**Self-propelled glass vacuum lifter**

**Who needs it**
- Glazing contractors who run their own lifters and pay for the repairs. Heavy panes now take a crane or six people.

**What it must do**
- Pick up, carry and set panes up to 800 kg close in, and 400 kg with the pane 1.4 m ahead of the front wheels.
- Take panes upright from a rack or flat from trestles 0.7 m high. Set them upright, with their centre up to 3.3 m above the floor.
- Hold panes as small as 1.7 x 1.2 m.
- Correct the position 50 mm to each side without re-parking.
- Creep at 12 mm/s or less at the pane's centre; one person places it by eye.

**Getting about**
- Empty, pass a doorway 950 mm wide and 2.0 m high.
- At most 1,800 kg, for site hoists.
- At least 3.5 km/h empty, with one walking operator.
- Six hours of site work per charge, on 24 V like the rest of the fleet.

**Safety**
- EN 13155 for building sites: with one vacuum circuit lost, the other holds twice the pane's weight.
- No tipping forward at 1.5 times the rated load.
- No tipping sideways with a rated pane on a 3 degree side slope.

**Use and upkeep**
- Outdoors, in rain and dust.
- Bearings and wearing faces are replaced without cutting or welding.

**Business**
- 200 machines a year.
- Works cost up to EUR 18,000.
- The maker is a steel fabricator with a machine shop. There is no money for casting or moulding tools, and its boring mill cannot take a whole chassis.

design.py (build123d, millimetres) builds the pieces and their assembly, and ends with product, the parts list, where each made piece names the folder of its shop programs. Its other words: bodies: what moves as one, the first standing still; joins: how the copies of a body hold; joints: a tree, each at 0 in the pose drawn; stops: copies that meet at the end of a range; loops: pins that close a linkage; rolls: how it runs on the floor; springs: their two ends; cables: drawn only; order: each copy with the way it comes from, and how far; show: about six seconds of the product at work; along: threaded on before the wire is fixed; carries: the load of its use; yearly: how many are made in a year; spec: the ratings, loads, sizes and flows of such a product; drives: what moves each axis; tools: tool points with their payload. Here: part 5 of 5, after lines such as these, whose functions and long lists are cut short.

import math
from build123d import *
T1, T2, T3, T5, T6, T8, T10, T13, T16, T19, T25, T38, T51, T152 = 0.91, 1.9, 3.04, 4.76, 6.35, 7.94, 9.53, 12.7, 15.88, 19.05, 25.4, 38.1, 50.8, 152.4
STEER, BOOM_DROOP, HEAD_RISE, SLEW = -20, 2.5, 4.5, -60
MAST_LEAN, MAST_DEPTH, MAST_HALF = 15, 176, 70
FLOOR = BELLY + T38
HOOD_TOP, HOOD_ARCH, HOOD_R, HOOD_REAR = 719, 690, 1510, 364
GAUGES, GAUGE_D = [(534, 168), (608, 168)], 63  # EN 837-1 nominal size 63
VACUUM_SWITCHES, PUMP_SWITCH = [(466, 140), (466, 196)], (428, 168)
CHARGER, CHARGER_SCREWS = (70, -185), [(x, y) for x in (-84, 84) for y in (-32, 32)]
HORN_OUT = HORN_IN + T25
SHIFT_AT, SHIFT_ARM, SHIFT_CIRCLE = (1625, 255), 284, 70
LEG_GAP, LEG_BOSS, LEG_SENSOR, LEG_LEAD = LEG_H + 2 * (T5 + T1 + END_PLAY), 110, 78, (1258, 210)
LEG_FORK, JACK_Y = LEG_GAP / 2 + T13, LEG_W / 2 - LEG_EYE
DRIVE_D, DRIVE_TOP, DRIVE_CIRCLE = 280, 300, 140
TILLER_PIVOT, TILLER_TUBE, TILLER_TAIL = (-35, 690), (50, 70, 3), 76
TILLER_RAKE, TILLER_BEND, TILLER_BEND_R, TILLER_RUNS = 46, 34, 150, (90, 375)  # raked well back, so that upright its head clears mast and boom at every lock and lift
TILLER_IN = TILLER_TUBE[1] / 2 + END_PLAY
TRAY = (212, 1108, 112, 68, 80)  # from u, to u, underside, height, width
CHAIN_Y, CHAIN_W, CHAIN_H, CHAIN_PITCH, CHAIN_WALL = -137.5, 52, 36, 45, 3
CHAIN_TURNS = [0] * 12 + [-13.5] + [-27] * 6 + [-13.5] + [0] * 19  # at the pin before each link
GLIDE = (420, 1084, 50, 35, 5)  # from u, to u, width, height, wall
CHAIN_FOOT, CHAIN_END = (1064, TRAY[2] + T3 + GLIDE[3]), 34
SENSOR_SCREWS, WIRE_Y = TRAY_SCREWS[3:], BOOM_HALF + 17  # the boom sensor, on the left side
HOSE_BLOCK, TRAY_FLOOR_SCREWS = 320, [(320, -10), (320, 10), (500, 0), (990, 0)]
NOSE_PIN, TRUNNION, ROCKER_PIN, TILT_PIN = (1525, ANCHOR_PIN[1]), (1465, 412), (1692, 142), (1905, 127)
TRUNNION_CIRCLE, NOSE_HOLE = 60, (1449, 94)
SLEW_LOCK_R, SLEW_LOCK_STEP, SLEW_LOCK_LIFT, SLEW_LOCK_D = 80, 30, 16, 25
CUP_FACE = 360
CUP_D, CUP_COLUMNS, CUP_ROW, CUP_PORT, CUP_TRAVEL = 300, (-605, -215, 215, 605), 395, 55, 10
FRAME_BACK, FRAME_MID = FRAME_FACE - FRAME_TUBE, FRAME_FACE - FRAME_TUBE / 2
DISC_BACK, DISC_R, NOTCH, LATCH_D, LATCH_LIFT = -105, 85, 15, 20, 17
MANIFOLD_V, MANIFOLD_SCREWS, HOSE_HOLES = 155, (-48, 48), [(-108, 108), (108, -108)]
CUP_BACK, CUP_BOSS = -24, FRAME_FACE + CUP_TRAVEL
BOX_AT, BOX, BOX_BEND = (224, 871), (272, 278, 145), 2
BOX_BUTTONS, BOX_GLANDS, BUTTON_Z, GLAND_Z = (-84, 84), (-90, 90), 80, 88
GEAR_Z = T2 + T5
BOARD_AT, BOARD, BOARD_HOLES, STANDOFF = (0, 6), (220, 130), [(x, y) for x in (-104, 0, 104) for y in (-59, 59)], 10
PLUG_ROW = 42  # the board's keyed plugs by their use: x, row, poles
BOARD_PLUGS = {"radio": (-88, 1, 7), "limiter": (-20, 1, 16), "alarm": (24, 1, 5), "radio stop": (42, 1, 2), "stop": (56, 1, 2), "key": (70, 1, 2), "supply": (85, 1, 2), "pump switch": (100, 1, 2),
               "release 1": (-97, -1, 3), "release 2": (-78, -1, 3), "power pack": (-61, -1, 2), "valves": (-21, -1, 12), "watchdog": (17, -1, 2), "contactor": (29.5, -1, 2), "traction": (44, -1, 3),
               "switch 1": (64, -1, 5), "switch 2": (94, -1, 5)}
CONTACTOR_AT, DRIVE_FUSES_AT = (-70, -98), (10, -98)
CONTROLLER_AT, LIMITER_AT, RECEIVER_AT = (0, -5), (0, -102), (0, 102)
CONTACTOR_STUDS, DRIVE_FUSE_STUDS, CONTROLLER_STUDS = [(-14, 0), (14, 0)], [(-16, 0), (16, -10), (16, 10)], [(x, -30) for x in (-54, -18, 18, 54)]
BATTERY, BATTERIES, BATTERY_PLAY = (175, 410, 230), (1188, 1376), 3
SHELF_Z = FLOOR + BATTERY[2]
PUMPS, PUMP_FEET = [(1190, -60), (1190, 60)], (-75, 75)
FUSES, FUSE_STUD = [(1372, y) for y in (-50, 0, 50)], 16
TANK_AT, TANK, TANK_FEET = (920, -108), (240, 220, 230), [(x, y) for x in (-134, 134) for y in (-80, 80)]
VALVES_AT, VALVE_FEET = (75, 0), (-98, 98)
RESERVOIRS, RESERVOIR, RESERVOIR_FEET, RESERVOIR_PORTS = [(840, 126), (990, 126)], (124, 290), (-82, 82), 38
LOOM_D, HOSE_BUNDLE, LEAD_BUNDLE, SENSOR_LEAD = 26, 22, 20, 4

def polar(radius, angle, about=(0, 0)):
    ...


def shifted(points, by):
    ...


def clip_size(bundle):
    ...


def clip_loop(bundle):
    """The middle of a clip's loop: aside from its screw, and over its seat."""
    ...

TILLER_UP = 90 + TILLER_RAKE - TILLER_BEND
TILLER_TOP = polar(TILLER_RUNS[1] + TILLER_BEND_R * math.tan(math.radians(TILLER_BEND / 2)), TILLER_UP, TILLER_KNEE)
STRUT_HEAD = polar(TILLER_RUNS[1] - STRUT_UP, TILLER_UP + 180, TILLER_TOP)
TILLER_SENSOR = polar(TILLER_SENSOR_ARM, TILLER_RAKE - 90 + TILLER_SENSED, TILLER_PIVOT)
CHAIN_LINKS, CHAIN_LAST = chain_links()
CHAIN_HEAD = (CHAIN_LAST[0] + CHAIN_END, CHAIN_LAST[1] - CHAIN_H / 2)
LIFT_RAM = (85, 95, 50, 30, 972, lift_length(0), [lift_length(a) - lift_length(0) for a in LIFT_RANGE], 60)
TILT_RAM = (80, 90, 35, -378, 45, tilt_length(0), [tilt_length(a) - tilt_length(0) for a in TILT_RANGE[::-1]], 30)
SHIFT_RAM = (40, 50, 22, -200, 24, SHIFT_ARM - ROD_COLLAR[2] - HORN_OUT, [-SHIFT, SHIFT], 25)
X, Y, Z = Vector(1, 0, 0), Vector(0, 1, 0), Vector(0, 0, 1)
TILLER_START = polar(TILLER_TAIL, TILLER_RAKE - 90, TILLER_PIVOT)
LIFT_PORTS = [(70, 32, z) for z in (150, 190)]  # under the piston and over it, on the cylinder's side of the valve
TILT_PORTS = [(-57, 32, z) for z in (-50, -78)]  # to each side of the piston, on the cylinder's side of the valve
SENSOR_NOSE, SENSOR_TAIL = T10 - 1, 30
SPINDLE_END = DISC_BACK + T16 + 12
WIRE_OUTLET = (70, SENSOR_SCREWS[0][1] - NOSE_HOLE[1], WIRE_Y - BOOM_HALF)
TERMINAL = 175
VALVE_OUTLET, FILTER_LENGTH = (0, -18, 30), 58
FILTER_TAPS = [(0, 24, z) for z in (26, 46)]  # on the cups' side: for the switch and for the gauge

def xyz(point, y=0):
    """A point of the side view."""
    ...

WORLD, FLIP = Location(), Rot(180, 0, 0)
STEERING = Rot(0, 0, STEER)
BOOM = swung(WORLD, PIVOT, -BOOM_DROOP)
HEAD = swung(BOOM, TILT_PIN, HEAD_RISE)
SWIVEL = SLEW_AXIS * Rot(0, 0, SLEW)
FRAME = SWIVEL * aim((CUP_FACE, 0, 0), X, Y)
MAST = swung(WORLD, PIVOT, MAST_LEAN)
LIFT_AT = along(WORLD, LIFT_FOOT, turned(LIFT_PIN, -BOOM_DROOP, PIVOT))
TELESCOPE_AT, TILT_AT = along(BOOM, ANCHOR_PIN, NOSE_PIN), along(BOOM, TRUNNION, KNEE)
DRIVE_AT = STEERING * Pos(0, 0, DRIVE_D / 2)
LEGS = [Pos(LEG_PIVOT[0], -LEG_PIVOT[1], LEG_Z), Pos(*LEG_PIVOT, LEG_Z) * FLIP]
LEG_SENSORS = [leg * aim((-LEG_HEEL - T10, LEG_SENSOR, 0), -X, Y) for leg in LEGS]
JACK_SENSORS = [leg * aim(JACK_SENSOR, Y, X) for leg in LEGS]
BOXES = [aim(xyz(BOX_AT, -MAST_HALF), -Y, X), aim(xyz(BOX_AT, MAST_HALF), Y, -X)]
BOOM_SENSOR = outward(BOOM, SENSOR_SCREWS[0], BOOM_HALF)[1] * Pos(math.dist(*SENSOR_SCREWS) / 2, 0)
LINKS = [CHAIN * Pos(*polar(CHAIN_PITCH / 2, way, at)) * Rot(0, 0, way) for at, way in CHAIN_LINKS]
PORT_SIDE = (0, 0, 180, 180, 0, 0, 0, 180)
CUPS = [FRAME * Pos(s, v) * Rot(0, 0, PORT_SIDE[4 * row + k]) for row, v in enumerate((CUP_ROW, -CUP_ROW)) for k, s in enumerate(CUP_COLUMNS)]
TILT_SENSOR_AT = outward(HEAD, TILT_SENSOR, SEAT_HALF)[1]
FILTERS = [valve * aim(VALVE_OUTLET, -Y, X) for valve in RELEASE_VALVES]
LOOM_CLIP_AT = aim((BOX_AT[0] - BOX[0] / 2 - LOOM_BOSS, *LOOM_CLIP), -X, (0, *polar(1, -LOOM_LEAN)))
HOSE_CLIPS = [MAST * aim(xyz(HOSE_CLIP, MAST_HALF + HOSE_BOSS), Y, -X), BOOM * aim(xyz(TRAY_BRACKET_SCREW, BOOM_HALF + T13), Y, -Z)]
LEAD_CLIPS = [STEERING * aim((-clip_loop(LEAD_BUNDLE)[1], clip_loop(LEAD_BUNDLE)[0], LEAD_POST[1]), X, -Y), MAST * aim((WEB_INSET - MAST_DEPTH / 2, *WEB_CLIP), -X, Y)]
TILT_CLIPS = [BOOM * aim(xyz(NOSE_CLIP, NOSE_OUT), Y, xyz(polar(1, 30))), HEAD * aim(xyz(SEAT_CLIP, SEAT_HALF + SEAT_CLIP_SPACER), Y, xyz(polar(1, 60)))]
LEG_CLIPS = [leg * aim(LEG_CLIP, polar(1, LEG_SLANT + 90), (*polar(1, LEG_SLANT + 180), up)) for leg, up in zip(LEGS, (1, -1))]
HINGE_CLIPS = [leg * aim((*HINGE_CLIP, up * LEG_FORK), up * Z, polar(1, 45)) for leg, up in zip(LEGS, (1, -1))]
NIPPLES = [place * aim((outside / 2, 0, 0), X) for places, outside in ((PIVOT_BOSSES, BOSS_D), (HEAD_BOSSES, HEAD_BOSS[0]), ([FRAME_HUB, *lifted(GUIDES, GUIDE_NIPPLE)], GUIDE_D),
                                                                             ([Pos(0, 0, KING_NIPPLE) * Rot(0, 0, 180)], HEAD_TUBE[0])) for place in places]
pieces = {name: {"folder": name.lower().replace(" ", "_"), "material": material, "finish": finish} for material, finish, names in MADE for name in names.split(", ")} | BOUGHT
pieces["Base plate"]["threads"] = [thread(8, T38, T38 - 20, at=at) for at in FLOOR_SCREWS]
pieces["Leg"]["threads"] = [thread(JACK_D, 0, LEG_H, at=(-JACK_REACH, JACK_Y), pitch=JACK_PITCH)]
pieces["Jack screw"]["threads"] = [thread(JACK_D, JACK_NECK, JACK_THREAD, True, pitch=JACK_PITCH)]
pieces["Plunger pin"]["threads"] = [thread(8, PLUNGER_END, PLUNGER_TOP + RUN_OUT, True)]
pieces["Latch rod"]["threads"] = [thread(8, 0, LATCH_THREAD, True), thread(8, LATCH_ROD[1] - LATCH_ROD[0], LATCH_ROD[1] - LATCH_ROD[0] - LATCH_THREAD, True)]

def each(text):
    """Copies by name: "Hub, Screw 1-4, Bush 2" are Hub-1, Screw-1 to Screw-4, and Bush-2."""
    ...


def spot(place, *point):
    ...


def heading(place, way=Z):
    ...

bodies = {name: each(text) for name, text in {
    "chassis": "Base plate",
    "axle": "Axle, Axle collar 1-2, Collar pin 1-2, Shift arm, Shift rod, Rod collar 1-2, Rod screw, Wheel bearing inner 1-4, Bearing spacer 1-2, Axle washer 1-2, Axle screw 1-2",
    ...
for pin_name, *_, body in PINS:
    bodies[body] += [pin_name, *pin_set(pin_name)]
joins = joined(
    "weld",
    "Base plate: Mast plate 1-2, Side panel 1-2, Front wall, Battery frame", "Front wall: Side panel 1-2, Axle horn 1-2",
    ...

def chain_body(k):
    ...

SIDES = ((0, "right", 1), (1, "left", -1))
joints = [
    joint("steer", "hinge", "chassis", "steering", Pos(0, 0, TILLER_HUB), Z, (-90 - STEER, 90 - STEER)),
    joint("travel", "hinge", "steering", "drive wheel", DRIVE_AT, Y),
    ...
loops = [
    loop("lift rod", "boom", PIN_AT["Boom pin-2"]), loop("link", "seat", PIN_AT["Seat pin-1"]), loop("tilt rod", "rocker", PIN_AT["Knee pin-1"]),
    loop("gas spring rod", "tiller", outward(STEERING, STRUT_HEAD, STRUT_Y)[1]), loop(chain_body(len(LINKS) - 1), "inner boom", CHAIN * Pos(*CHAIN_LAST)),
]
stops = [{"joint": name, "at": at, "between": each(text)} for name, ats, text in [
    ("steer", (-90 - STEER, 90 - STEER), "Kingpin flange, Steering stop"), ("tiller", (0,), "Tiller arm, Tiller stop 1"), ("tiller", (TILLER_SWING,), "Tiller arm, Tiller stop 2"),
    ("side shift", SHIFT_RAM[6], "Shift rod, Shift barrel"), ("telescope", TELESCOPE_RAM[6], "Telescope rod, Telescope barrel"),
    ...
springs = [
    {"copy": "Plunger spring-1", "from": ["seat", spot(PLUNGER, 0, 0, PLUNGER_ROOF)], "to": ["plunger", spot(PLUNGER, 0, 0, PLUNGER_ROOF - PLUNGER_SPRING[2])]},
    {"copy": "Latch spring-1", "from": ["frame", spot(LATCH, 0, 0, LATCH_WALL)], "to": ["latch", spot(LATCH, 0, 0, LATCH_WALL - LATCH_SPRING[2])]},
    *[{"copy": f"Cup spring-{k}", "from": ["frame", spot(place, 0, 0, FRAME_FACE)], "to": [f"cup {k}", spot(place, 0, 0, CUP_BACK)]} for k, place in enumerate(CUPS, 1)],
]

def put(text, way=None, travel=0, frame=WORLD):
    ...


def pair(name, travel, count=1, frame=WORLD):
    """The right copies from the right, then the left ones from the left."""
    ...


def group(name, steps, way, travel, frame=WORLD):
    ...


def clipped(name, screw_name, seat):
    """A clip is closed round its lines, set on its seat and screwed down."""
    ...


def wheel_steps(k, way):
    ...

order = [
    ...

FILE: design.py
    # Cup frame
    *group("frame", [
        put("Rail 1"), put("Rung 1-4", -Y, 20, FRAME), put("Rail 2", -Y, 20, FRAME), put("Post 1-2", Y, 20, FRAME), put("Post 3-4", -Y, 20, FRAME),
        put("Post sleeve 1-2", -X, 20, FRAME), put("Post sleeve 3-4", X, 20, FRAME),
        *group("centre plate", [put("Centre plate"), put("Latch guide", Z, 10, FRAME)], -Z, 45, FRAME),  # the guide is reamed before the plate is welded in
        put("Latch spring", -X, 100, FRAME), put("Latch bolt", -X, 90, FRAME), put("Latch rod", X, 320, FRAME), put("Latch knob", X, 20, FRAME),
        *group("hub", [put("Frame hub"), put("Hub flange", Z, 40, FRAME), put("Hub bush 1", -Z, 55, FRAME), put("Hub bush 2", Z, 55, FRAME)], -Z, 30, FRAME),
        put("Hub bolt 1-6, Bridge pillar 1-2", Z, 70, FRAME), put("Manifold 1-2", -Z, 10, FRAME), put("Manifold screw 1-4", -Z, 40, FRAME),
        *[step for k in (1, 2) for step in group(f"end post {k}", [put(f"End post {k}"), put(f"Post nut {2 * k - 1}-{2 * k}", -Z, 16, FRAME)], Y, 680, FRAME)],
        put("Post screw 1-4", -Z, 25, FRAME), put("Tube plug 1-4", Y, 20, FRAME), put("Tube plug 5-8", -Y, 20, FRAME),
        *[{"put": each(text), "path": [heading(FRAME, 20 * way), heading(FRAME, 100 * Z)]} for text, way in (("Rail screw 1-8", Y), ("Rail screw 9-16", -Y))],
    ], Z, 150, FRAME),
    put("Index disc", Z, 70, FRAME), put("Spindle nut", Z, 50, FRAME), put("Union stem, Union housing", Z, 50, FRAME), put("Bridge", Z, 10, FRAME), put("Bridge screw 1-2, Union screw 1-2", Z, 20, FRAME),
    put("Cup spring 1-8", Z, 10, FRAME), *[put(f"Cup pad {k}, Cup plate {k}", Z, 30, FRAME) for k in range(1, 9)], put("Cup stem 1-8", -Z, 95, FRAME),
    *[put(f"Grease nipple {k}", Z, 8, place) for k, place in enumerate(NIPPLES[1:5], 2)],
    # Hoses and wires are laid, and clipped with their slack at each joint
    put("Clip spacer", Y, 10), *clipped("Loom clip", "Clip screw 1", LOOM_CLIP_AT),
    *[step for k in (1, 2) for step in (*clipped(f"Hose clip {k}", f"Clip screw {k + 1}", HOSE_CLIPS[k - 1]), *clipped(f"Lead clip {k}", f"Clip screw {k + 3}", LEAD_CLIPS[k - 1]),
                                        *clipped(f"Sensor clip {k}", f"Sensor clip screw {k}", TILT_CLIPS[k - 1]), *clipped(f"Sensor clip {k + 4}", f"Sensor clip screw {k + 4}", HINGE_CLIPS[k - 1]))],
    # Covers and front wheels
    *pair("Door gasket", 15), *pair("Box door", 10), *pair("Door screw", 20, 6),
    *group("gauges", [put("Gauge panel"), put("Vacuum gauge 1-2, Vacuum switch 1-2, Pump switch", Z, 50), put("Panel nut 5-7", -Z, 45)], Z, 50), put("Panel screw 1-4", Z, 12),
    *group("axle cover", [put("Cover top"), *pair("Cover side", 10)], Z, 240), *pair("Cover screw", 20, 3),
    # The hood goes on last, and comes off by its own six screws: up, forward off the lift cylinder, and out to the side
    {"group": "hood", "steps": [put("Hood top"), *pair("Hood side", 10)]}, {"put": ["@hood"], "path": [[0, 0, 380], [300, 0, 0], [0, 700, 0]]}, *pair("Hood screw", 20, 3),
    *wheel_steps(1, -Y), *wheel_steps(2, Y),
]

# ---------------------------------------------------------------- Cables and hoses
def through(body, frame, *points):
    return [(body, (frame * Pos(*point)).position) for point in points]


def fixed(*points):
    return through("chassis", WORLD, *points)


def boxed(k, *points):
    return through("chassis", BOXES[k], *points)


def cable(diameter, finish, *legs):
    """A point is a body and a place, and may have a direction of its own."""
    points = [point for leg in legs for point in leg]
    ways = [(b[1] - a[1]).normalized() for a, b in zip(points, points[1:])]
    ways = [(a + b).normalized() for a, b in zip(ways[:1] + ways, ways + ways[-1:])]
    return {"d": diameter, "finish": finish, "through": [[body, [round(v, 1) for v in at], [round(v, 3) for v in (*held, way)[0]]] for (body, at, *held), way in zip(points, ways)]}


def coiled(body, frame, spine, radius, turns, side, phase=0):
    """A tube wound about a curve; side points across the curve's plane."""
    curve, steps = Edge.make_spline([Vector(p) for p in spine]), 6 * turns
    points = []
    for k in range(steps + 1):
        way = curve % (k / steps)
        across = (side - way * side.dot(way)).normalized()
        a, b = polar(radius, phase + 60 * k)
        points.append(tuple(curve @ (k / steps) + across * a + way.cross(across) * b))
    return through(body, frame, *points)


def place_in_gland(slot):
    """The middle, or one of nine places round it."""
    return polar(15 * bool(slot), 40 * slot)


def gland(k, which, slot):
    """Down through a grommet in the floor of a box."""
    dx, dz = place_in_gland(slot)
    return boxed(k, *[(BOX_GLANDS[which] + dx, -BOX[1] / 2 + y, GLAND_Z + dz) for y in (14, -20)])


def up_the_chain(y):
    """From the hose block through the glide tube, and back through the chain to its head."""
    low, high = CHAIN_FOOT[1] - GLIDE[3] / 2, CHAIN_FOOT[1] + CHAIN_H / 2
    run = [(GLIDE[0] + (GLIDE[1] - GLIDE[0]) * k / 16, low) for k in range(17)]
    turn = [(u, CHAIN_Y + y, v) for u, v in ((HOSE_BLOCK + 18, low), *run, *[polar(29, a, (GLIDE[1] + 42, (low + high) / 2)) for a in (-90, -30, 30, 90)], (GLIDE[1] - 4, high))]
    links = [point for k in (0, *range(2, 22), 26, 32, len(LINKS) - 1) for point in through(chain_body(k), LINKS[k], (0, 0, -y))]
    return through("boom", BOOM, *turn) + links + through("inner boom", BOOM, (CHAIN_HEAD[0] + 6, CHAIN_Y + y, CHAIN_LAST[1]))


def to_cup(k):
    """From a manifold, by a coil behind the frame and a quick coupling, to a cup's port; the cups alternate between the two circuits."""
    row, column = divmod(k, 4)
    s, v, circuit = CUP_COLUMNS[column], 1 - 2 * row, (row + column) % 2
    port, top = s + CUP_PORT * (-1 if PORT_SIDE[k] else 1), (1 - 2 * circuit) * MANIFOLD_V
    outlet, way = (-30, -10, 10, 30)[column], math.copysign(1, s)
    start = [(outlet, top, FRAME_BACK - T13 - 34), (outlet + 6 * way, top, -182), (outlet + 40 * way, top, -196), (s - 70 * way, top, -190)]
    spine = [(s - 30 * way, top + 10 * v, -178), ((s + port) / 2, (top + v * 262) / 2, -160), (port, v * 262, -150)]
    turns = round(math.dist(spine[0], spine[-1]) / 24)
    coupling = through("frame", FRAME, (port, v * 288, -142), (port, v * 330, -136))
    end = through("frame", FRAME, (port, v * (CUP_ROW - 18), -120), (port, v * CUP_ROW, -80)) + through(f"cup {k + 1}", FRAME, (port, v * CUP_ROW, CUP_BACK - 18))
    return [cable(5, PALE, through("frame", FRAME, *start), coiled("frame", FRAME, spine, 21, turns, Z), coupling, end), cable(18, "black plastic", coupling)]


def to_union(k):
    """A vacuum line: through the chain, the coil under the nose, round the tilt and slew pins, and into the spindle."""
    spine = [(1512, -128, 165), (1516, -128, 0), (1572, -128, -82), (1630, -128, 0), (1650, -128, 105)]
    y = 10 - 7 * k
    return cable(6, PALE, up_the_chain(y), through("inner boom", BOOM, (1470, -128, 222), (1500, -126, 200)), coiled("inner boom", BOOM, spine, 24, 16, Y, 180 * k),
                 through("inner boom", BOOM, (1690, -112, 112), (1740, -104, 92 + 7 * k), (1840, -104, 100 + 7 * k)),
                 through("seat", HEAD, (40, -104, 7 * k - 20), (170, -92, 12 + 7 * k), (245, -72, 12 + 7 * k)),
                 through("swivel", SWIVEL, (52, -34, 7 * k - 3), (72, -6, 7 * k - 3.5), (100, 0, 7 * k - 3.5), (CUP_FACE + SPINDLE_END - 15, 0, 7 * k - 3.5)))


def plug(name):
    """Out of one of the relay board's plugs."""
    x, row, _ = BOARD_PLUGS[name]
    return boxed(0, *[(BOARD_AT[0] + x, BOARD_AT[1] + row * PLUG_ROW, GEAR_Z + STANDOFF + z) for z in (12, 40)])


def plug_to_gland(name, which, slot):
    (dx, dz), (x, row, _) = place_in_gland(slot), BOARD_PLUGS[name]
    return plug(name) + boxed(0, (0.7 * x + 0.3 * BOX_GLANDS[which], 28 * row - 18, 96 + dz), (0.15 * x + 0.85 * BOX_GLANDS[which] + dx, -88, 102 + dz)) + gland(0, which, slot)


def sheathed(name, other, slot, *ends):
    """From a plug of the relay board into the left box, in the sheath of another plug's cable."""
    start, trunk = plug(name), plug_to_gland(other, 0, slot)[2:]
    return [start, [("chassis", (start[1][1] + trunk[0][1]) / 2 - 14 * Y)], trunk, *behind_mast(slot, *ends)]


def from_leg(k, lane):
    """Through a side panel beside the outrigger's hinge, along the batteries and into the left box; the right leg's leads cross behind the batteries."""
    (x, z), side, up = LEG_LEAD, 2 * k - 1, 5 * lane - 2.5
    points = [(x, 256, z + up), (x, 241, z + up), (x - 1, 228, z + up), (x - 16, 217, z + 8 + up), (1120, 219, 250 + up)]
    over = [(1064, -190, 256 + up), (1062, -100, 256 + up), (1062, 150, 262 + up)] * (1 - k)
    climb = [(1060 - 8 * lane, 206 + 6 * k, 400), (980 - 8 * lane, 208 + 6 * k, 510), (740, 190 + 6 * k, 560 - 8 * lane)]
    return [fixed(*[(a, side * b, c) for a, b, c in points], *over, *climb), *to_drive_box(1 + k + 2 * lane, (-64, -96 + 12 * lane, 96), *limiter(-32 + 10 * k, 12 * lane))]


def under_hood(k, slot):
    """From a box's front grommet, over the rear wall and under the hood."""
    (dx, dz), side = place_in_gland(slot), 2 * k - 1
    y, up = side * (MAST_HALF + GLAND_Z + dz), -side * dx
    return fixed((332 + 0.7 * up, y, 676 + 0.7 * up), (380, y, 658 + up), (460, y, 644 - 34 * k + up), (600, y, 640 - 60 * k + up))


def from_board(name, slot, *points):
    """From a plug of the relay board to something under the hood."""
    return [plug_to_gland(name, 1, slot), under_hood(0, slot), fixed(*points)]


def to_drive_box(slot, *ends):
    """From under the hood into the left box."""
    return [under_hood(1, slot)[::-1], gland(1, 0, slot)[::-1], boxed(1, *ends)]


def behind_mast(slot, *ends):
    """From the right box's rear grommet into the left box's."""
    dx, dz = place_in_gland(slot)
    return [fixed((144 + 0.6 * dx, -132 - 0.7 * dz, 672 - 0.7 * dz), (150 + 0.6 * dx, 0, 656 - dz), (144 - 0.6 * dx, 132 + 0.7 * dz, 672 - 0.7 * dz)), gland(1, 1, slot)[::-1], boxed(1, *ends)]


def pointing(points, way):
    return [(*point, way.normalized()) for point in points]


def in_clip(body, seat, bundle, way, aside=0, over=0):
    """Through a clip, along its Y or against it; aside and over place a line in its bundle."""
    (x, z), width = clip_loop(bundle), clip_size(bundle)[1]
    return pointing(through(body, seat, *[(x + aside, way * end * width / 2, z + over) for end in (-1, 1)]), Plane(seat).y_dir * way)


def beside(body, frame, path, out, within, across=Y):
    """One line of a bundle that follows the path: so far out of the path's plane, and so far aside within it."""
    path = [Vector(point) for point in path]
    ways = [b - a for a, b in zip(path[:1] + path, path[1:] + path[-1:])]
    return through(body, frame, *[point + out * across + within * across.cross(way).normalized() for point, way in zip(path, ways)])


def across_steering(slot, left, front, *ends):
    """Up the steering axis from the lead post, and by a free arch to the mast and into the left box. Steering only twists the arch, and asks no length of it."""
    arch_over = [(0, 0, 870), (2, -1, 900), (24, -5, 941), (66, -9, 954), (108, -14, 937), (131, -17, 900)]
    down = [(170, -17, 765), (194, -16, 675), (198, 20, 600), (176, 100, 586), (144, 150, 640)]
    return [in_clip("steering", LEAD_CLIPS[0], LEAD_BUNDLE, -1, -left, front), beside("chassis", WORLD, arch_over, left, front), in_clip("chassis", LEAD_CLIPS[1], LEAD_BUNDLE, 1, left, front),
            beside("chassis", WORLD, down, -front, left, X), gland(1, 1, slot)[::-1], boxed(1, *ends)]


def up_the_mast(k):
    """The k-th of the lines that climb behind the mast to the boom's left side. Between its two clips it is free, and bows past the pivot's axis with slack for the whole lift."""
    left, front = ((-5.5, 0), (5.5, 0), (0, -7.5))[k]
    return (fixed((170, 16 + 13 * k, 735), (136, 16 + 13 * k, 860)) + beside("chassis", WORLD, [(86, 50, 985), (80, 106, 1085)], left, front) + in_clip("chassis", HOSE_CLIPS[0], HOSE_BUNDLE, 1, -front, left)
            + beside("chassis", MAST, [(-66, 131, -120), (-22, 126, -6)], left, front) + through("boom", BOOM, (104, 119 + left, 80 - front)) + in_clip("boom", HOSE_CLIPS[1], HOSE_BUNDLE, -1, front, left))


def over_leg_pin(k, side, way):
    """A jack sensor's lead: from the clip on the leg, freely over the axis of the leg's pin, to the clip on the hinge plate."""
    return (in_clip(f"{side} leg", LEG_CLIPS[k], SENSOR_LEAD, way) + through(f"{side} leg", LEGS[k], (-92, 40, 46 * way), (-56, 0, 68 * way))
            + through("chassis", LEGS[k], (0, 0, 66 * way), (0, 28, 58 * way)) + in_clip("chassis", HINGE_CLIPS[k], SENSOR_LEAD, way))


def on_tiller(*points):
    return through("tiller", STEERING, *[tuple(xyz(at)) for at in points])


RUBBER, RED, PALE, GREY = "black rubber", "red rubber", "#d9dccf plastic", "grey plastic"
POLE = SHELF_Z + 14
PLUS, MINUS = (BATTERIES[1], -TERMINAL, POLE), (BATTERIES[0], -TERMINAL, POLE)
PORT_TOP, SWITCH_BACK = FLOOR + RESERVOIR[1], HOOD_TOP + T3 - 44
LOOM = [(54, -98, 1010), (8, -84, 1120), (-38, -84, 1230), (-54, -100, 1340)]  # where its spiral wrap shows
# Up the kingpin, and round the tiller's tail
RISER = [(0, 0, DRIVE_TOP - 10), (0, 0, 532), (0, 0, 556), (6, -1, 578), (21, -4, 595), (42, -8, 605), (58, -11, 622), (66, -13, 646), (68, -14, 690), (62, -13, 732), (44, -9, 760), (16, -3, 782)]
HEAD_BRANCH = through("inner boom", BOOM, (1446, 98, 342))
VALVE_FACE, LIFT_HOSE = TANK_AT[0] - VALVES_AT[0] - 40, [(66, 0, 210), (63, 0, 600), (64, 0, LIFT_RAM[4] - 85)]
STUD_Z, FUSE_TOP = GEAR_Z + 50, SHELF_Z + T6 + 50
FUSE_IN, FUSE_OUT = ([(x + side * FUSE_STUD, y, FUSE_TOP) for x, y in FUSES] for side in (1, -1))
# Terminals in the boxes
CONTACTOR_IN, CONTACTOR_OUT = ((*at, STUD_Z) for at in shifted(CONTACTOR_STUDS, CONTACTOR_AT))
DRIVES_IN, PACK_OUT, TRACTION_OUT = ((*at, STUD_Z) for at in shifted(DRIVE_FUSE_STUDS, DRIVE_FUSES_AT))
TRACTION_MINUS, MOTOR_1, MOTOR_2, TRACTION_PLUS = ((*at, STUD_Z) for at in shifted(CONTROLLER_STUDS, CONTROLLER_AT))
KEY_END, STOP_END, AERIAL_END, ALARM_END = ((BOX_BUTTONS[k % 2], BOX[1] / 2 - back, BUTTON_Z) for k, back in enumerate((40, 45, 20, 40)))


def socket(unit_at, height, x, y=0):
    """Down into a keyed socket in the top of a unit."""
    return [(unit_at[0] + x, unit_at[1] + y, GEAR_Z + height + z) for z in (26, 0)]


def limiter(x, y=0):
    return socket(LIMITER_AT, 34, x, y)


def receiver(x, y=0):
    return socket(RECEIVER_AT, 36, x, y)


def controller(y):
    return socket(CONTROLLER_AT, 44, 62, y)


# Supply rails; every cable but the heavy single leads holds all the cores of its load
#   +24 V: two 12 V 120 Ah batteries in series. Beside their pole stand the main fuse (250 A), the charger's (30 A) and the controls' (25 A).
#   +24 V drives, 160 A rated and 260 A for seconds, 50 mm2: behind the main fuse and the 300 A contactor.
#     The power pack (110 A, 25 mm2) and the traction controller (50 A rated, 150 A peak, 16 mm2 right to the motor) each have a slow fuse of their own.
#   +24 V controls, 5 A: behind the controls' fuse, the board's F1 and the key: radio receiver, load limiter and its sensors.
#     Behind the stop button and the radio's stop as well: the traction controller's logic, the valve block's coils, the power pack's start relay and the release.
#   +24 V vacuum, 4 A: behind the controls' fuse and the pump switch, ahead of key and stop button. Each pump and the alarm has its own fuse on the board.
#     A blown drive fuse or valve fuse leaves the pumps running; if this rail fails while the cups grip, the alarm's own cell sounds it.
# Stop chain
#   The contactor's coil lies in series with the key, the stop button, the radio's stop contacts, the limiter's safety contact and the traction controller's contactor driver; each of them drops it.
#   The radio's contacts open at the transmitter's stop button, which the glazier wears at the pane, and when its signal is lost. The vacuum stays.
#   Every boom move needs two relays in series: its own, and K11, which the limiter closes only for a move that it permits.
#   The limiter closes K11 first and reads the power pack's start line back; if a welded contact makes that live, it opens K11 and drops the contactor.
# Driving
#   The tiller head goes to the traction controller. The tiller sensor lets it drive and free the wheel's spring brake from 14 to 56 degrees only: upright, pushed right down, or with a broken lead, it brakes.
#   The boom works with the tiller up and the brake on.
#   The radio receiver sends the levers to the load limiter, and that works the valve relays and the flow regulator: from 0.2 l/min, which is 4 mm/s at the pane,
#   up to each axis's listed speed, on ramps. The hand transmitter is left out
# Load limiter
#   The lift's two pressure sensors give the moment about the boom's pivot; the tilt's two, with the tilt sensor for the linkage's lever, give the moment about the tilt pin.
#   Their difference, over the tilt pin's reach from the boom sensor, is the pane's weight at any tilt, slew or offset. It ends lift and tilt 2 degrees short of the pistons' stops, so that the oil always bears the load.
#   It trips at two thirds of the tipping load or at 880 kg. Level and fully out, that is 455 kg of 680, and leaves 235 kg on the rear wheel.
#   Then it sounds the alarm's second tone and stops every move but "telescope in", and "boom down" once the telescope is in.
#   With over 100 kg on the cups it bars "boom up" while either vacuum switch is short, and stops the boom at 15 degrees until both leg sensors see the outriggers out
#   and both jack sensors have read 1 kN, which is 35 N on the crank. It stops the boom if a jack bears over 12 kN, and bars travel while one bears at all.
#   800 kg, slewed and shifted, then stand a side slope of 5 degrees on the wheels alone, and tip at 16 at full lift on the jacks.
#   Laden, it slows the travel to a creep; from 1.5 degrees of slope it warns, and bars all travel but back the way it came. The one braked wheel holds 1.6 on a wet floor and 2.9 on a dry one: ramps are taken empty.
# Vacuum, twice over: pump, check valve, reservoir, release valve, filter, loom, chain, rotary union, manifold, four cups
#   The cut-out on each reservoir runs its pump up to -80 kPa, with or without a pane. Switch and gauge read the cups' side.
#   The release valves and the board's relay K12 are bistable, and keep their state without power. One button on the radio sets them to "grip". Two buttons, which work two relays in series
#   behind the stop button, set them to "free": the cups then stay open to the air and the reservoirs shut. Either half of a release sounds the alarm while it is held.
#   Only in "grip" does K12 let a vacuum switch that is short of -70 kPa sound the alarm, and arm its cell; empty, parked or on charge it is silent.
#   At -70 kPa a cup draws 4.4 kN. With a friction of 0.6, eight hold 2.7 times an upright 800 kg pane, and the four of one circuit 1.4 times, or twice a pane of 540 kg.
#   Where EN 13155 asks that factor of each circuit, as on building sites, 540 kg is the limit; a strap does not raise it.
cables = [
    # Power
    cable(14, RED, fixed((BATTERIES[0], TERMINAL, POLE), (sum(BATTERIES) / 2, TERMINAL, POLE + 22), (BATTERIES[1], TERMINAL, POLE))),
    cable(14, RED, fixed(PLUS, (1382, -156, 462), (1388, -100, 482), FUSE_IN[0])),
    *[cable(5, RED, fixed(a, (a[0], (a[1] + b[1]) / 2, FUSE_TOP + 12), b)) for a, b in zip(FUSE_IN, FUSE_IN[1:])],
    cable(14, RED, fixed(FUSE_OUT[0], (1335, -95, 492), (1270, -170, 505), (1050, -205, 580), (760, -172, 632)), under_hood(0, 0)[::-1], gland(0, 1, 0)[::-1], boxed(0, (62, -92, 84), (0, -96, 86), (-56, -98, 80), CONTACTOR_IN)),
    cable(14, RED, boxed(0, CONTACTOR_OUT, (-31, -98, STUD_Z + 5), DRIVES_IN)),
    cable(11, RED, boxed(0, PACK_OUT, (58, -108, 70)), gland(0, 1, 5), under_hood(0, 5), fixed((760, -170, 606), (900, -196, 584), (966, -176, 566))),
    cable(11, RUBBER, fixed(MINUS, (1130, -162, 470), (1070, -120, 560), (1020, -96, 590))),
    cable(9, RED, boxed(0, TRACTION_OUT, (0, -72, 68), (-60, -74, 72), (-80, -98, 76)), gland(0, 0, 8), *behind_mast(8, (88, -84, 70), TRACTION_PLUS)),
    cable(9, RUBBER, fixed(MINUS, (1140, -150, 520), (1085, -30, 600), (950, 40, 640), (760, 130, 600)), *to_drive_box(0, (-82, -84, 80), TRACTION_MINUS)),
    cable(8, GREY, *from_board("supply", 9, (760, -150, 650), (1050, -186, 600), (1200, -150, 540))),
    cable(4, RUBBER, fixed((1200, -150, 540), (1222, -160, 490), (1204, -172, 446), MINUS)),
    cable(4, RED, fixed((1200, -150, 540), (1280, -60, 528), (1336, 30, 500), FUSE_OUT[2])),
    # The drive wheel's flying leads rise through the kingpin one by one: two of 16 mm2, and the brake's pair
    *[cable(d, RUBBER, beside("steering", STEERING, RISER, left, front), *across_steering(slot, left, front, *ends))
      for d, slot, left, front, ends in ((9, 4, -4.6, 0, [(56, -88, 92), (0, -56, 80), MOTOR_1]), (9, 5, 4.6, 0, [(62, -88, 78), MOTOR_2]), (5, 6, -2.4, -6.6, [(80, -70, 84), *controller(-4)]))],
    cable(5, RUBBER, through("steering", DRIVE_AT, (-10, -112, 76), (-14, -138, 72), (-16, -140, 47))),
    # The charger's mains lead lies on the tail; its output hangs in a loop, and goes to its fuse
    cable(7, RUBBER, fixed((CHARGER[0] - 56, CHARGER[1], 548), (-20, -187, 548), (-62, -208, 532), (-100, -218, 525), (-110, -160, 524.5), (-102, -92, 524.5), (-80, -96, 526), (-66, -118, 529))),
    cable(7, RUBBER, fixed((CHARGER[0] + 72, CHARGER[1], 540), (220, -194, 540), (290, -214, 556), (338, -236, 582), (378, -256, 572), (402, -255, 535), (386, -255, 489), (364, -258, 520), (366, -264, 575), (352, -256, 630),
                           (346, -230, 664), (380, -204, 668), (460, -202, 655), (720, -215, 600), (1050, -220, 520), (1130, -214, 490))),
    cable(4, RUBBER, fixed((1130, -214, 490), (1170, -200, 460), MINUS)),
    cable(4, RED, fixed((1130, -214, 490), (1220, -170, 486), (1280, -90, 510), (1326, -24, 498), FUSE_OUT[1])),
    # Driving; the tiller's lead is laid with the tiller upright, where it needs the most length
    cable(6, RUBBER, on_tiller(polar(60, TILLER_UP + 180, TILLER_TOP), STRUT_HEAD, polar(TILLER_RUNS[0], 90 + TILLER_RAKE, TILLER_PIVOT), polar(14, TILLER_RAKE, TILLER_PIVOT), TILLER_START, (48, 630), (70, 653)),
          through("steering", STEERING, (18, 4, 790)), *across_steering(3, 0, 6.2, (84, -66, 104), *controller(12))),
    cable(4, RUBBER, through("steering", STEERING, tuple(xyz(TILLER_SENSOR, TILLER_IN + T10 + SENSOR_TAIL)), (TILLER_SENSOR[0], 92, 692), (28, 88, 730), (20, 50, 776), (2, 12, 790)), *across_steering(2, 2.2, -6.6, (90, -60, 108), *controller(28))),
    cable(4, RED, plug("stop"), boxed(0, (66, 70, 76), STOP_END)),
    cable(4, RED, plug("key"), boxed(0, (0, 66, 76), (-70, 76, 80), KEY_END)),
    cable(4, RED, plug("contactor"), boxed(0, (0, -50, 62), (-56, -58, 54), (CONTACTOR_AT[0], CONTACTOR_AT[1] + 25, 36))),
    cable(12, GREY, plug_to_gland("limiter", 0, 0), *behind_mast(0, (76, -104, 84), *limiter(46))),
    cable(4, GREY, *sheathed("watchdog", "limiter", 0, (76, -104, 84), *limiter(46, 14))),
    cable(4, GREY, *sheathed("traction", "limiter", 0, (76, -104, 84), (74, -64, 76), *controller(-18))),
    cable(8, GREY, plug_to_gland("radio", 0, 9), *behind_mast(9, (100, -40, 92), (70, 70, 88), *receiver(16))),
    cable(5, RED, *sheathed("radio stop", "radio", 9, (100, -40, 92), (70, 70, 88), *receiver(16, -14))),
    cable(5, GREY, plug_to_gland("alarm", 0, 1), *behind_mast(1, (104, -40, 102), (92, 50, 88), ALARM_END)),
    cable(3, RUBBER, boxed(1, AERIAL_END, (-78, 96, 82), (-44, 92, 84), *receiver(-16))),
    cable(4, GREY, boxed(1, *receiver(0)[::-1], (-2, 60, 92), (-2, -62, 96), *limiter(0))),
    cable(4, GREY, boxed(1, *limiter(14)[::-1], (30, -62, 100), (40, 20, 90), *socket(CONTROLLER_AT, 44, 44, 28))),
    cable(8, GREY, *from_board("valves", 6, (720, -146, 610), (800, -128, 572), (825, TANK_AT[1], PORT_TOP + 62))),
    cable(5, GREY, *from_board("power pack", 1, (850, -176, 650), (945, -162, 626), (966, -154, 593))),
    # The load limiter's sensors
    *[cable(4, RUBBER, through("lift barrel", LIFT_AT, (x, y + 50, z), (x - 2, y + 74, z + 8)), fixed((690 - 10 * k, 134 + 6 * k, 510)), *to_drive_box(6 + k, (-72, -100, 76), *limiter(-52 + 10 * k))) for k, (x, y, z) in enumerate(LIFT_PORTS)],
    *[cable(4, RUBBER, through("chassis", LEG_SENSORS[k], (0, 0, SENSOR_TAIL), (0, 0, SENSOR_TAIL + 12)), fixed((1234, -way * 274, 186), (1244, -way * 274, 207)), *from_leg(k, 0)) for k, _, way in SIDES],
    # The jack sensors' leads have a yellow jacket
    *[cable(SENSOR_LEAD, "#f6b31b plastic", through(f"{side} leg", JACK_SENSORS[k], (20, 0, 15), (50, 0, 15)), through(f"{side} leg", LEGS[k], (-165, 22, -8 - 6 * way)), over_leg_pin(k, side, way),
            through("chassis", LEGS[k], (-73, 77, (LEG_FORK + 2) * way)), *from_leg(k, 1)) for k, side, way in SIDES],
    # The head's sensors share a cable, which runs in the loom and the chain, and crosses the nose under the tilt cylinder
    cable(5, RUBBER, fixed((720, -120, 470), (752, -70, 486), (756, 40, 540), (716, 130, 570)), *to_drive_box(5, (-72, -84, 84), *limiter(-52, 12))),
    cable(5, RUBBER, up_the_chain(16), through("inner boom", BOOM, (1446, -116, 268), (1446, -104, 322), (1446, -70, 342), (1446, 60, 342)), HEAD_BRANCH),
    *[cable(4, RUBBER, HEAD_BRANCH, through("inner boom", BOOM, (1428 - 10 * k, 112, 380)), through("tilt barrel", TILT_AT, (x + 20, y + 78, z), (x + 2, y + 68, z), (x, y + 50, z))) for k, (x, y, z) in enumerate(TILT_PORTS)],
    # Between its two clips the tilt sensor's lead is free, and swings in an S through the axis of the tilt pin
    cable(SENSOR_LEAD, RUBBER, HEAD_BRANCH, through("inner boom", BOOM, (1480, 108, 320), (1600, 100, 250), (1760, 92, 196)), in_clip("inner boom", TILT_CLIPS[0], SENSOR_LEAD, 1),
          through("inner boom", BOOM, (1844, 90, 102), (1880, 94, 98), xyz(TILT_PIN, 97)), through("seat", HEAD, (24, 100, 52), (58, 103, 76)), in_clip("seat", TILT_CLIPS[1], SENSOR_LEAD, 1),
          through("seat", HEAD, (116, 106, 46)), through("seat", TILT_SENSOR_AT, (0, -18, 43), (0, -4, 34), (0, 0, 20))),
    cable(5, RUBBER, through("chassis", BOXES[1], *limiter(30)[::-1], (60, -108, 80)), gland(1, 1, 7), fixed((150, 124, 690), (172, 76, 698)), up_the_mast(2),
          through("boom", BOOM, (420, 107, 108), (560, 95, 154), (800, 96, 160)), through("boom", BOOM_SENSOR, (-80, -26, 14), (-44, -18, 17))),

    cable(1.5, "steel", through("boom", BOOM_SENSOR, WIRE_OUTLET), through("inner boom", BOOM, tuple(xyz(NOSE_HOLE, WIRE_Y)))),
    # Vacuum controls
    *[cable(d, GREY, *from_board(name, slot, (700, -130 - 6 * k, 648), (752 + 8 * k, -40, 652), (738 + 8 * k, 70, 652), (620, y - 24, 648 - 8 * k), (x + 34, y - 12, 644), (x, y - 6, SWITCH_BACK)))
      for k, (d, name, slot, (x, y)) in enumerate(zip((7, 7, 5), ("switch 1", "switch 2", "pump switch"), (7, 8, 2), (*VACUUM_SWITCHES, PUMP_SWITCH)))],
    *[cable(5, GREY, *from_board(f"release {k + 1}", 3 + k, (710, -140, 630), (775, -40, 630), (x - 62, 96, 605), (x - RESERVOIR_PORTS, y, PORT_TOP + 76))) for k, (x, y) in enumerate(RESERVOIRS)],
    # Each pump's pair leaves its vacuum switch's cable at the panel, and goes through the cut-out on the reservoir
    *[cable(5, GREY, fixed((x, y + 6, SWITCH_BACK), (x + 30, y + 4, 636), (760, y + 4, 622), (tank[0] - 24, tank[1] + RESERVOIR_PORTS + 8, 580), (tank[0] - 5, tank[1] + RESERVOIR_PORTS, PORT_TOP + 56)))
      for (x, y), tank in zip(VACUUM_SWITCHES, RESERVOIRS)],
    *[cable(5, GREY, fixed((x + 5, y + RESERVOIR_PORTS, PORT_TOP + 56), (x + 24, y + RESERVOIR_PORTS - 6, 566), (1062, y + 20 * k, 560), (1090, pump[1] + 10, 470), (pump[0] - 64, pump[1], SHELF_Z + T6 + 36)))
      for k, ((x, y), pump) in enumerate(zip(RESERVOIRS, PUMPS))],
    # Hydraulics: pressure and return between pump and valve block, then the cylinders
    *[cable(12, RUBBER, fixed((945, -13, z), (938, 14, z), (905, 30, z), (872, 12, z), (865, -18, z))) for z in (426, 446)],
    # The wrapped loom holds the two tilt hoses, the two vacuum lines and the head's cable. It bows close to the mast, inside the sweep of the tiller's head
    # Only the loom clip and the hose block hold it at the pivot: between them the whole bow is free, and is its slack for the lift
    cable(LOOM_D, RUBBER, fixed((VALVE_FACE, -129, 433), (720, -120, 470), (560, -104, 620), (440, -98, 668), (330, -98, 648), (205, -100, 590), (104, -104, 630), (72, -110, 748), (66, -114, 880)),
          in_clip("chassis", LOOM_CLIP_AT, LOOM_D, -1), fixed(*LOOM[:-1]), pointing(fixed(LOOM[-1]), xyz(polar(1, 93), -0.15)),
          pointing(through("boom", BOOM, (20, -132, 142)), xyz(polar(1, 4), -0.08)), through("boom", BOOM, (TRAY[0], CHAIN_Y, 142), (HOSE_BLOCK - 18, CHAIN_Y, 140))),
    cable(3, "black plastic", coiled("chassis", WORLD, LOOM, 13, 24, Y)),
    # The lift's hoses leave the valve block's end, and follow the swinging barrel in a free bow
    *[cable(12, RUBBER, pointing(fixed((VALVE_FACE + 35, -18, z)), Y - 0.1 * X), pointing(fixed((786 - 2 * k, 34 + 8 * k, 432 + 16 * k)), 0.2 * (1 - k) * Z - X), pointing(through("lift barrel", LIFT_AT, (95, 28 * k - 14, 185)), Vector(-1, k - 2.5, 0.4 - 0.4 * k)))
      for k, z in enumerate((422, 446))],
    cable(20, RUBBER, through("lift barrel", LIFT_AT, *LIFT_HOSE)),
    cable(4, "black plastic", coiled("lift barrel", LIFT_AT, [(x, y, z + end) for (x, y, z), end in zip(LIFT_HOSE, (200, 0, -12))], 11, 28, Y)),
    *[cable(8, RUBBER, fixed((VALVE_FACE + 80, y, 448), (915, y - 22, 470), (1060, -170 + 10 * k, 480), (1200, -128 + 10 * k, 445), (1340, -110 + 10 * k, 424), (1470, -108 + 12 * k, 419), (1510, -108 + 12 * k, 415),
                             (1580, -112 + 8 * k, 350), (1620, -100, 280 - 20 * k), (SHIFT_AT[0], HORN_OUT + SHIFT_RAM[3], SHIFT_AT[1] + 10 - 20 * k))) for k, y in enumerate((-180, -166))],
    *[cable(11, RUBBER, fixed((VALVE_FACE, -87, 420 + 22 * k), (770, -60, 450 + 22 * k), (750, 40, 500 + 22 * k), (600, 92 + 12 * k, 620), (430, 86 + 12 * k, 668), (320, 86 + 12 * k, 648), (236, 86 + 12 * k, 640), (186 - 8 * k, 66 + 8 * k, 676)),
            up_the_mast(k), through("boom", BOOM, (400, 110 + 12 * k, 56), (580, 110 + 12 * k, 58 - 12 * k), *end))
      for k, end in enumerate(([(720, 110, 130), (760, 98, 290), (700, 30, 394), (610, 0, 398), (548, 0, 355)], [(900, 104, 58), (1200, 112, 62), (1330, 128, 130), (1372, 116, 280), (1376, 60, 345), (1376, 12, 348)]))],
    cable(8, RUBBER, up_the_chain(-5), through("inner boom", BOOM, (1540, -126, 228), (1680, -108, 170), (1790, -104, 160), (1850, -104, 230), (1810, -96, 325), (1650, -66, 425), (1520, -30, 494)),
          through("tilt barrel", TILT_AT, (-62, 12, -22))),
    cable(8, RUBBER, up_the_chain(-14), through("inner boom", BOOM, (1540, -140, 238), (1680, -120, 218), (1770, -110, 255), (1808, -100, 350), (1760, -80, 450), (1640, -50, 500), (1480, -24, 505)),
          through("tilt barrel", TILT_AT, (-78, -18, -60), (-76, -16, -110), (-68, 0, -220), (-64, 0, TILT_RAM[3] + 44))),
    # Vacuum
    *[cable(6, PALE, fixed((pump[0] + 32, pump[1], SHELF_Z + T6 + 92), (pump[0] + 10, pump[1] + 10, 560), (1080, 70, 590), (x + RESERVOIR_PORTS + 12, y - 8, 572), (x + RESERVOIR_PORTS, y, PORT_TOP + 48))) for (x, y), pump in zip(RESERVOIRS, PUMPS)],
    *[cable(6, PALE, through("chassis", place, (0, 0, FILTER_LENGTH), (-4, 0, FILTER_LENGTH + 22)), fixed((775, -8, 540 + 10 * k), (765, -80, 500 + 8 * k), (720, -120, 470))) for k, place in enumerate(FILTERS)],
    *[cable(4, PALE, through("chassis", place, tap, (-4, 60, tap[2]), (-50, 84, tap[2] - 10)), fixed((to[0] + 80, to[1] - 14, 612), (to[0] + 8, to[1], 645), (*to, SWITCH_BACK + 4)))
      for tap, ends in zip(FILTER_TAPS, (VACUUM_SWITCHES, GAUGES)) for place, to in zip(FILTERS, ends)],
    *[to_union(k) for k in range(2)],
    *[cable(5, PALE, through("frame", FRAME, (-14 * v, 18 * v, -58), (-70 * v, 76 * v, -62), (-106 * v, 106 * v, -95), (-108 * v, 108 * v, -130), (-96 * v, 135 * v, -150), (-56 * v, MANIFOLD_V * v, -142))) for v in (1, -1)],
    *[line for k in range(len(CUPS)) for line in to_cup(k)],
]


SHOW_LINKS, LINK_TRAVEL = 6, 2 * CHAIN_PITCH + 1  # the boom's travel for each link, with the slope of the upper run


def rolled_on(links):
    """The boom, run out until the chain's bend has rolled so many links toward its foot."""
    bend = [k for k, turn in enumerate(CHAIN_TURNS) if turn]
    return {"telescope": LINK_TRAVEL * links, **{f"chain {k}": CHAIN_TURNS[k + links] - CHAIN_TURNS[k] for k in range(bend[0] - SHOW_LINKS, bend[-1] + 1)}}


product = {
    "name": "Walk-behind glazing robot, 800 kg, eight cups",
    "yearly": 200,
    "pieces": pieces, "bodies": bodies, "joins": joins, "joints": joints, "loops": loops, "stops": stops, "springs": springs, "cables": cables, "order": order,
    # The cylinders share 6 l/min at 150 bar; the flow regulator holds each to its speed. Their "brake" is a load-holding valve
    # The lift is rated near the level pose; right down, 800 kg ask 127 bar. The tilt cylinder pulls with 11.8 kN m there, 7 at -80 and 5.5 at -95; at no lift do 800 kg ask over 130 bar
    # The telescope is rated by its pull of 32 kN; its permitted load asks 18 kN on dry pads, and 8 once the inner boom is brushed with grease. It pushes with 47 kN, and would buckle at 70
    "drives": [
        {"joint": "travel", "by": each("Drive motor, Drive hub"), "rated": 135, "peak": 400, "speed": 455, "brake": True},
        {"joint": "side shift", "by": each("Shift barrel, Shift rod"), "rated": 12000, "peak": 13100, "speed": 15, "brake": True},
        {"joint": "lift", "by": each("Lift barrel, Lift rod"), "rated": 32000, "peak": 35000, "speed": 2.5, "brake": True},
        {"joint": "telescope", "by": each("Telescope barrel, Telescope rod"), "rated": 25000, "peak": 32000, "speed": 32, "brake": True},
        {"joint": "tilt", "by": each("Tilt barrel, Tilt rod"), "rated": 6500, "peak": 7000, "speed": 5, "brake": True},
    ],
    "tools": [{"on": "Centre plate-1", "at": spot(FRAME), "payload_kg": 800}],  # with the telescope in; 400 with it out, and with the outriggers down if the boom is raised
    "carries": [{"on": each("Cup plate 1-8"), "newtons": 7850}],
    "rolls": {"along": [1, 0, 0], "wheels": [["right wheel", "Front tyre-1"], ["left wheel", "Front tyre-2"], ["travel", "Drive tyre-1", "Drive tyre-2"]], "driven_by": "travel"},
    "show": [
        {"move": {"tiller": 45, "slew lock": SLEW_LOCK_LIFT}, "seconds": 0.6},
        {"move": {"steer": -STEER, "slew": -SLEW}, "seconds": 1},
        {"move": {"slew lock": 0, "latch": LATCH_LIFT}, "seconds": 0.3},
        {"move": {"travel": 180, "rotation": 90}, "seconds": 1.2},
        {"move": {"latch": 0, "tiller": 0}, "seconds": 0.4},
        {"move": {"lift": 42, "tilt": -44}, "seconds": 1.5},
        *[{"move": {"side shift": 8 * k, **rolled_on(k)}, "seconds": 0.2, "steady": True} for k in range(1, SHOW_LINKS + 1)],
    ],
    "spec": {"grams": 1600000, "volts": 24},
}
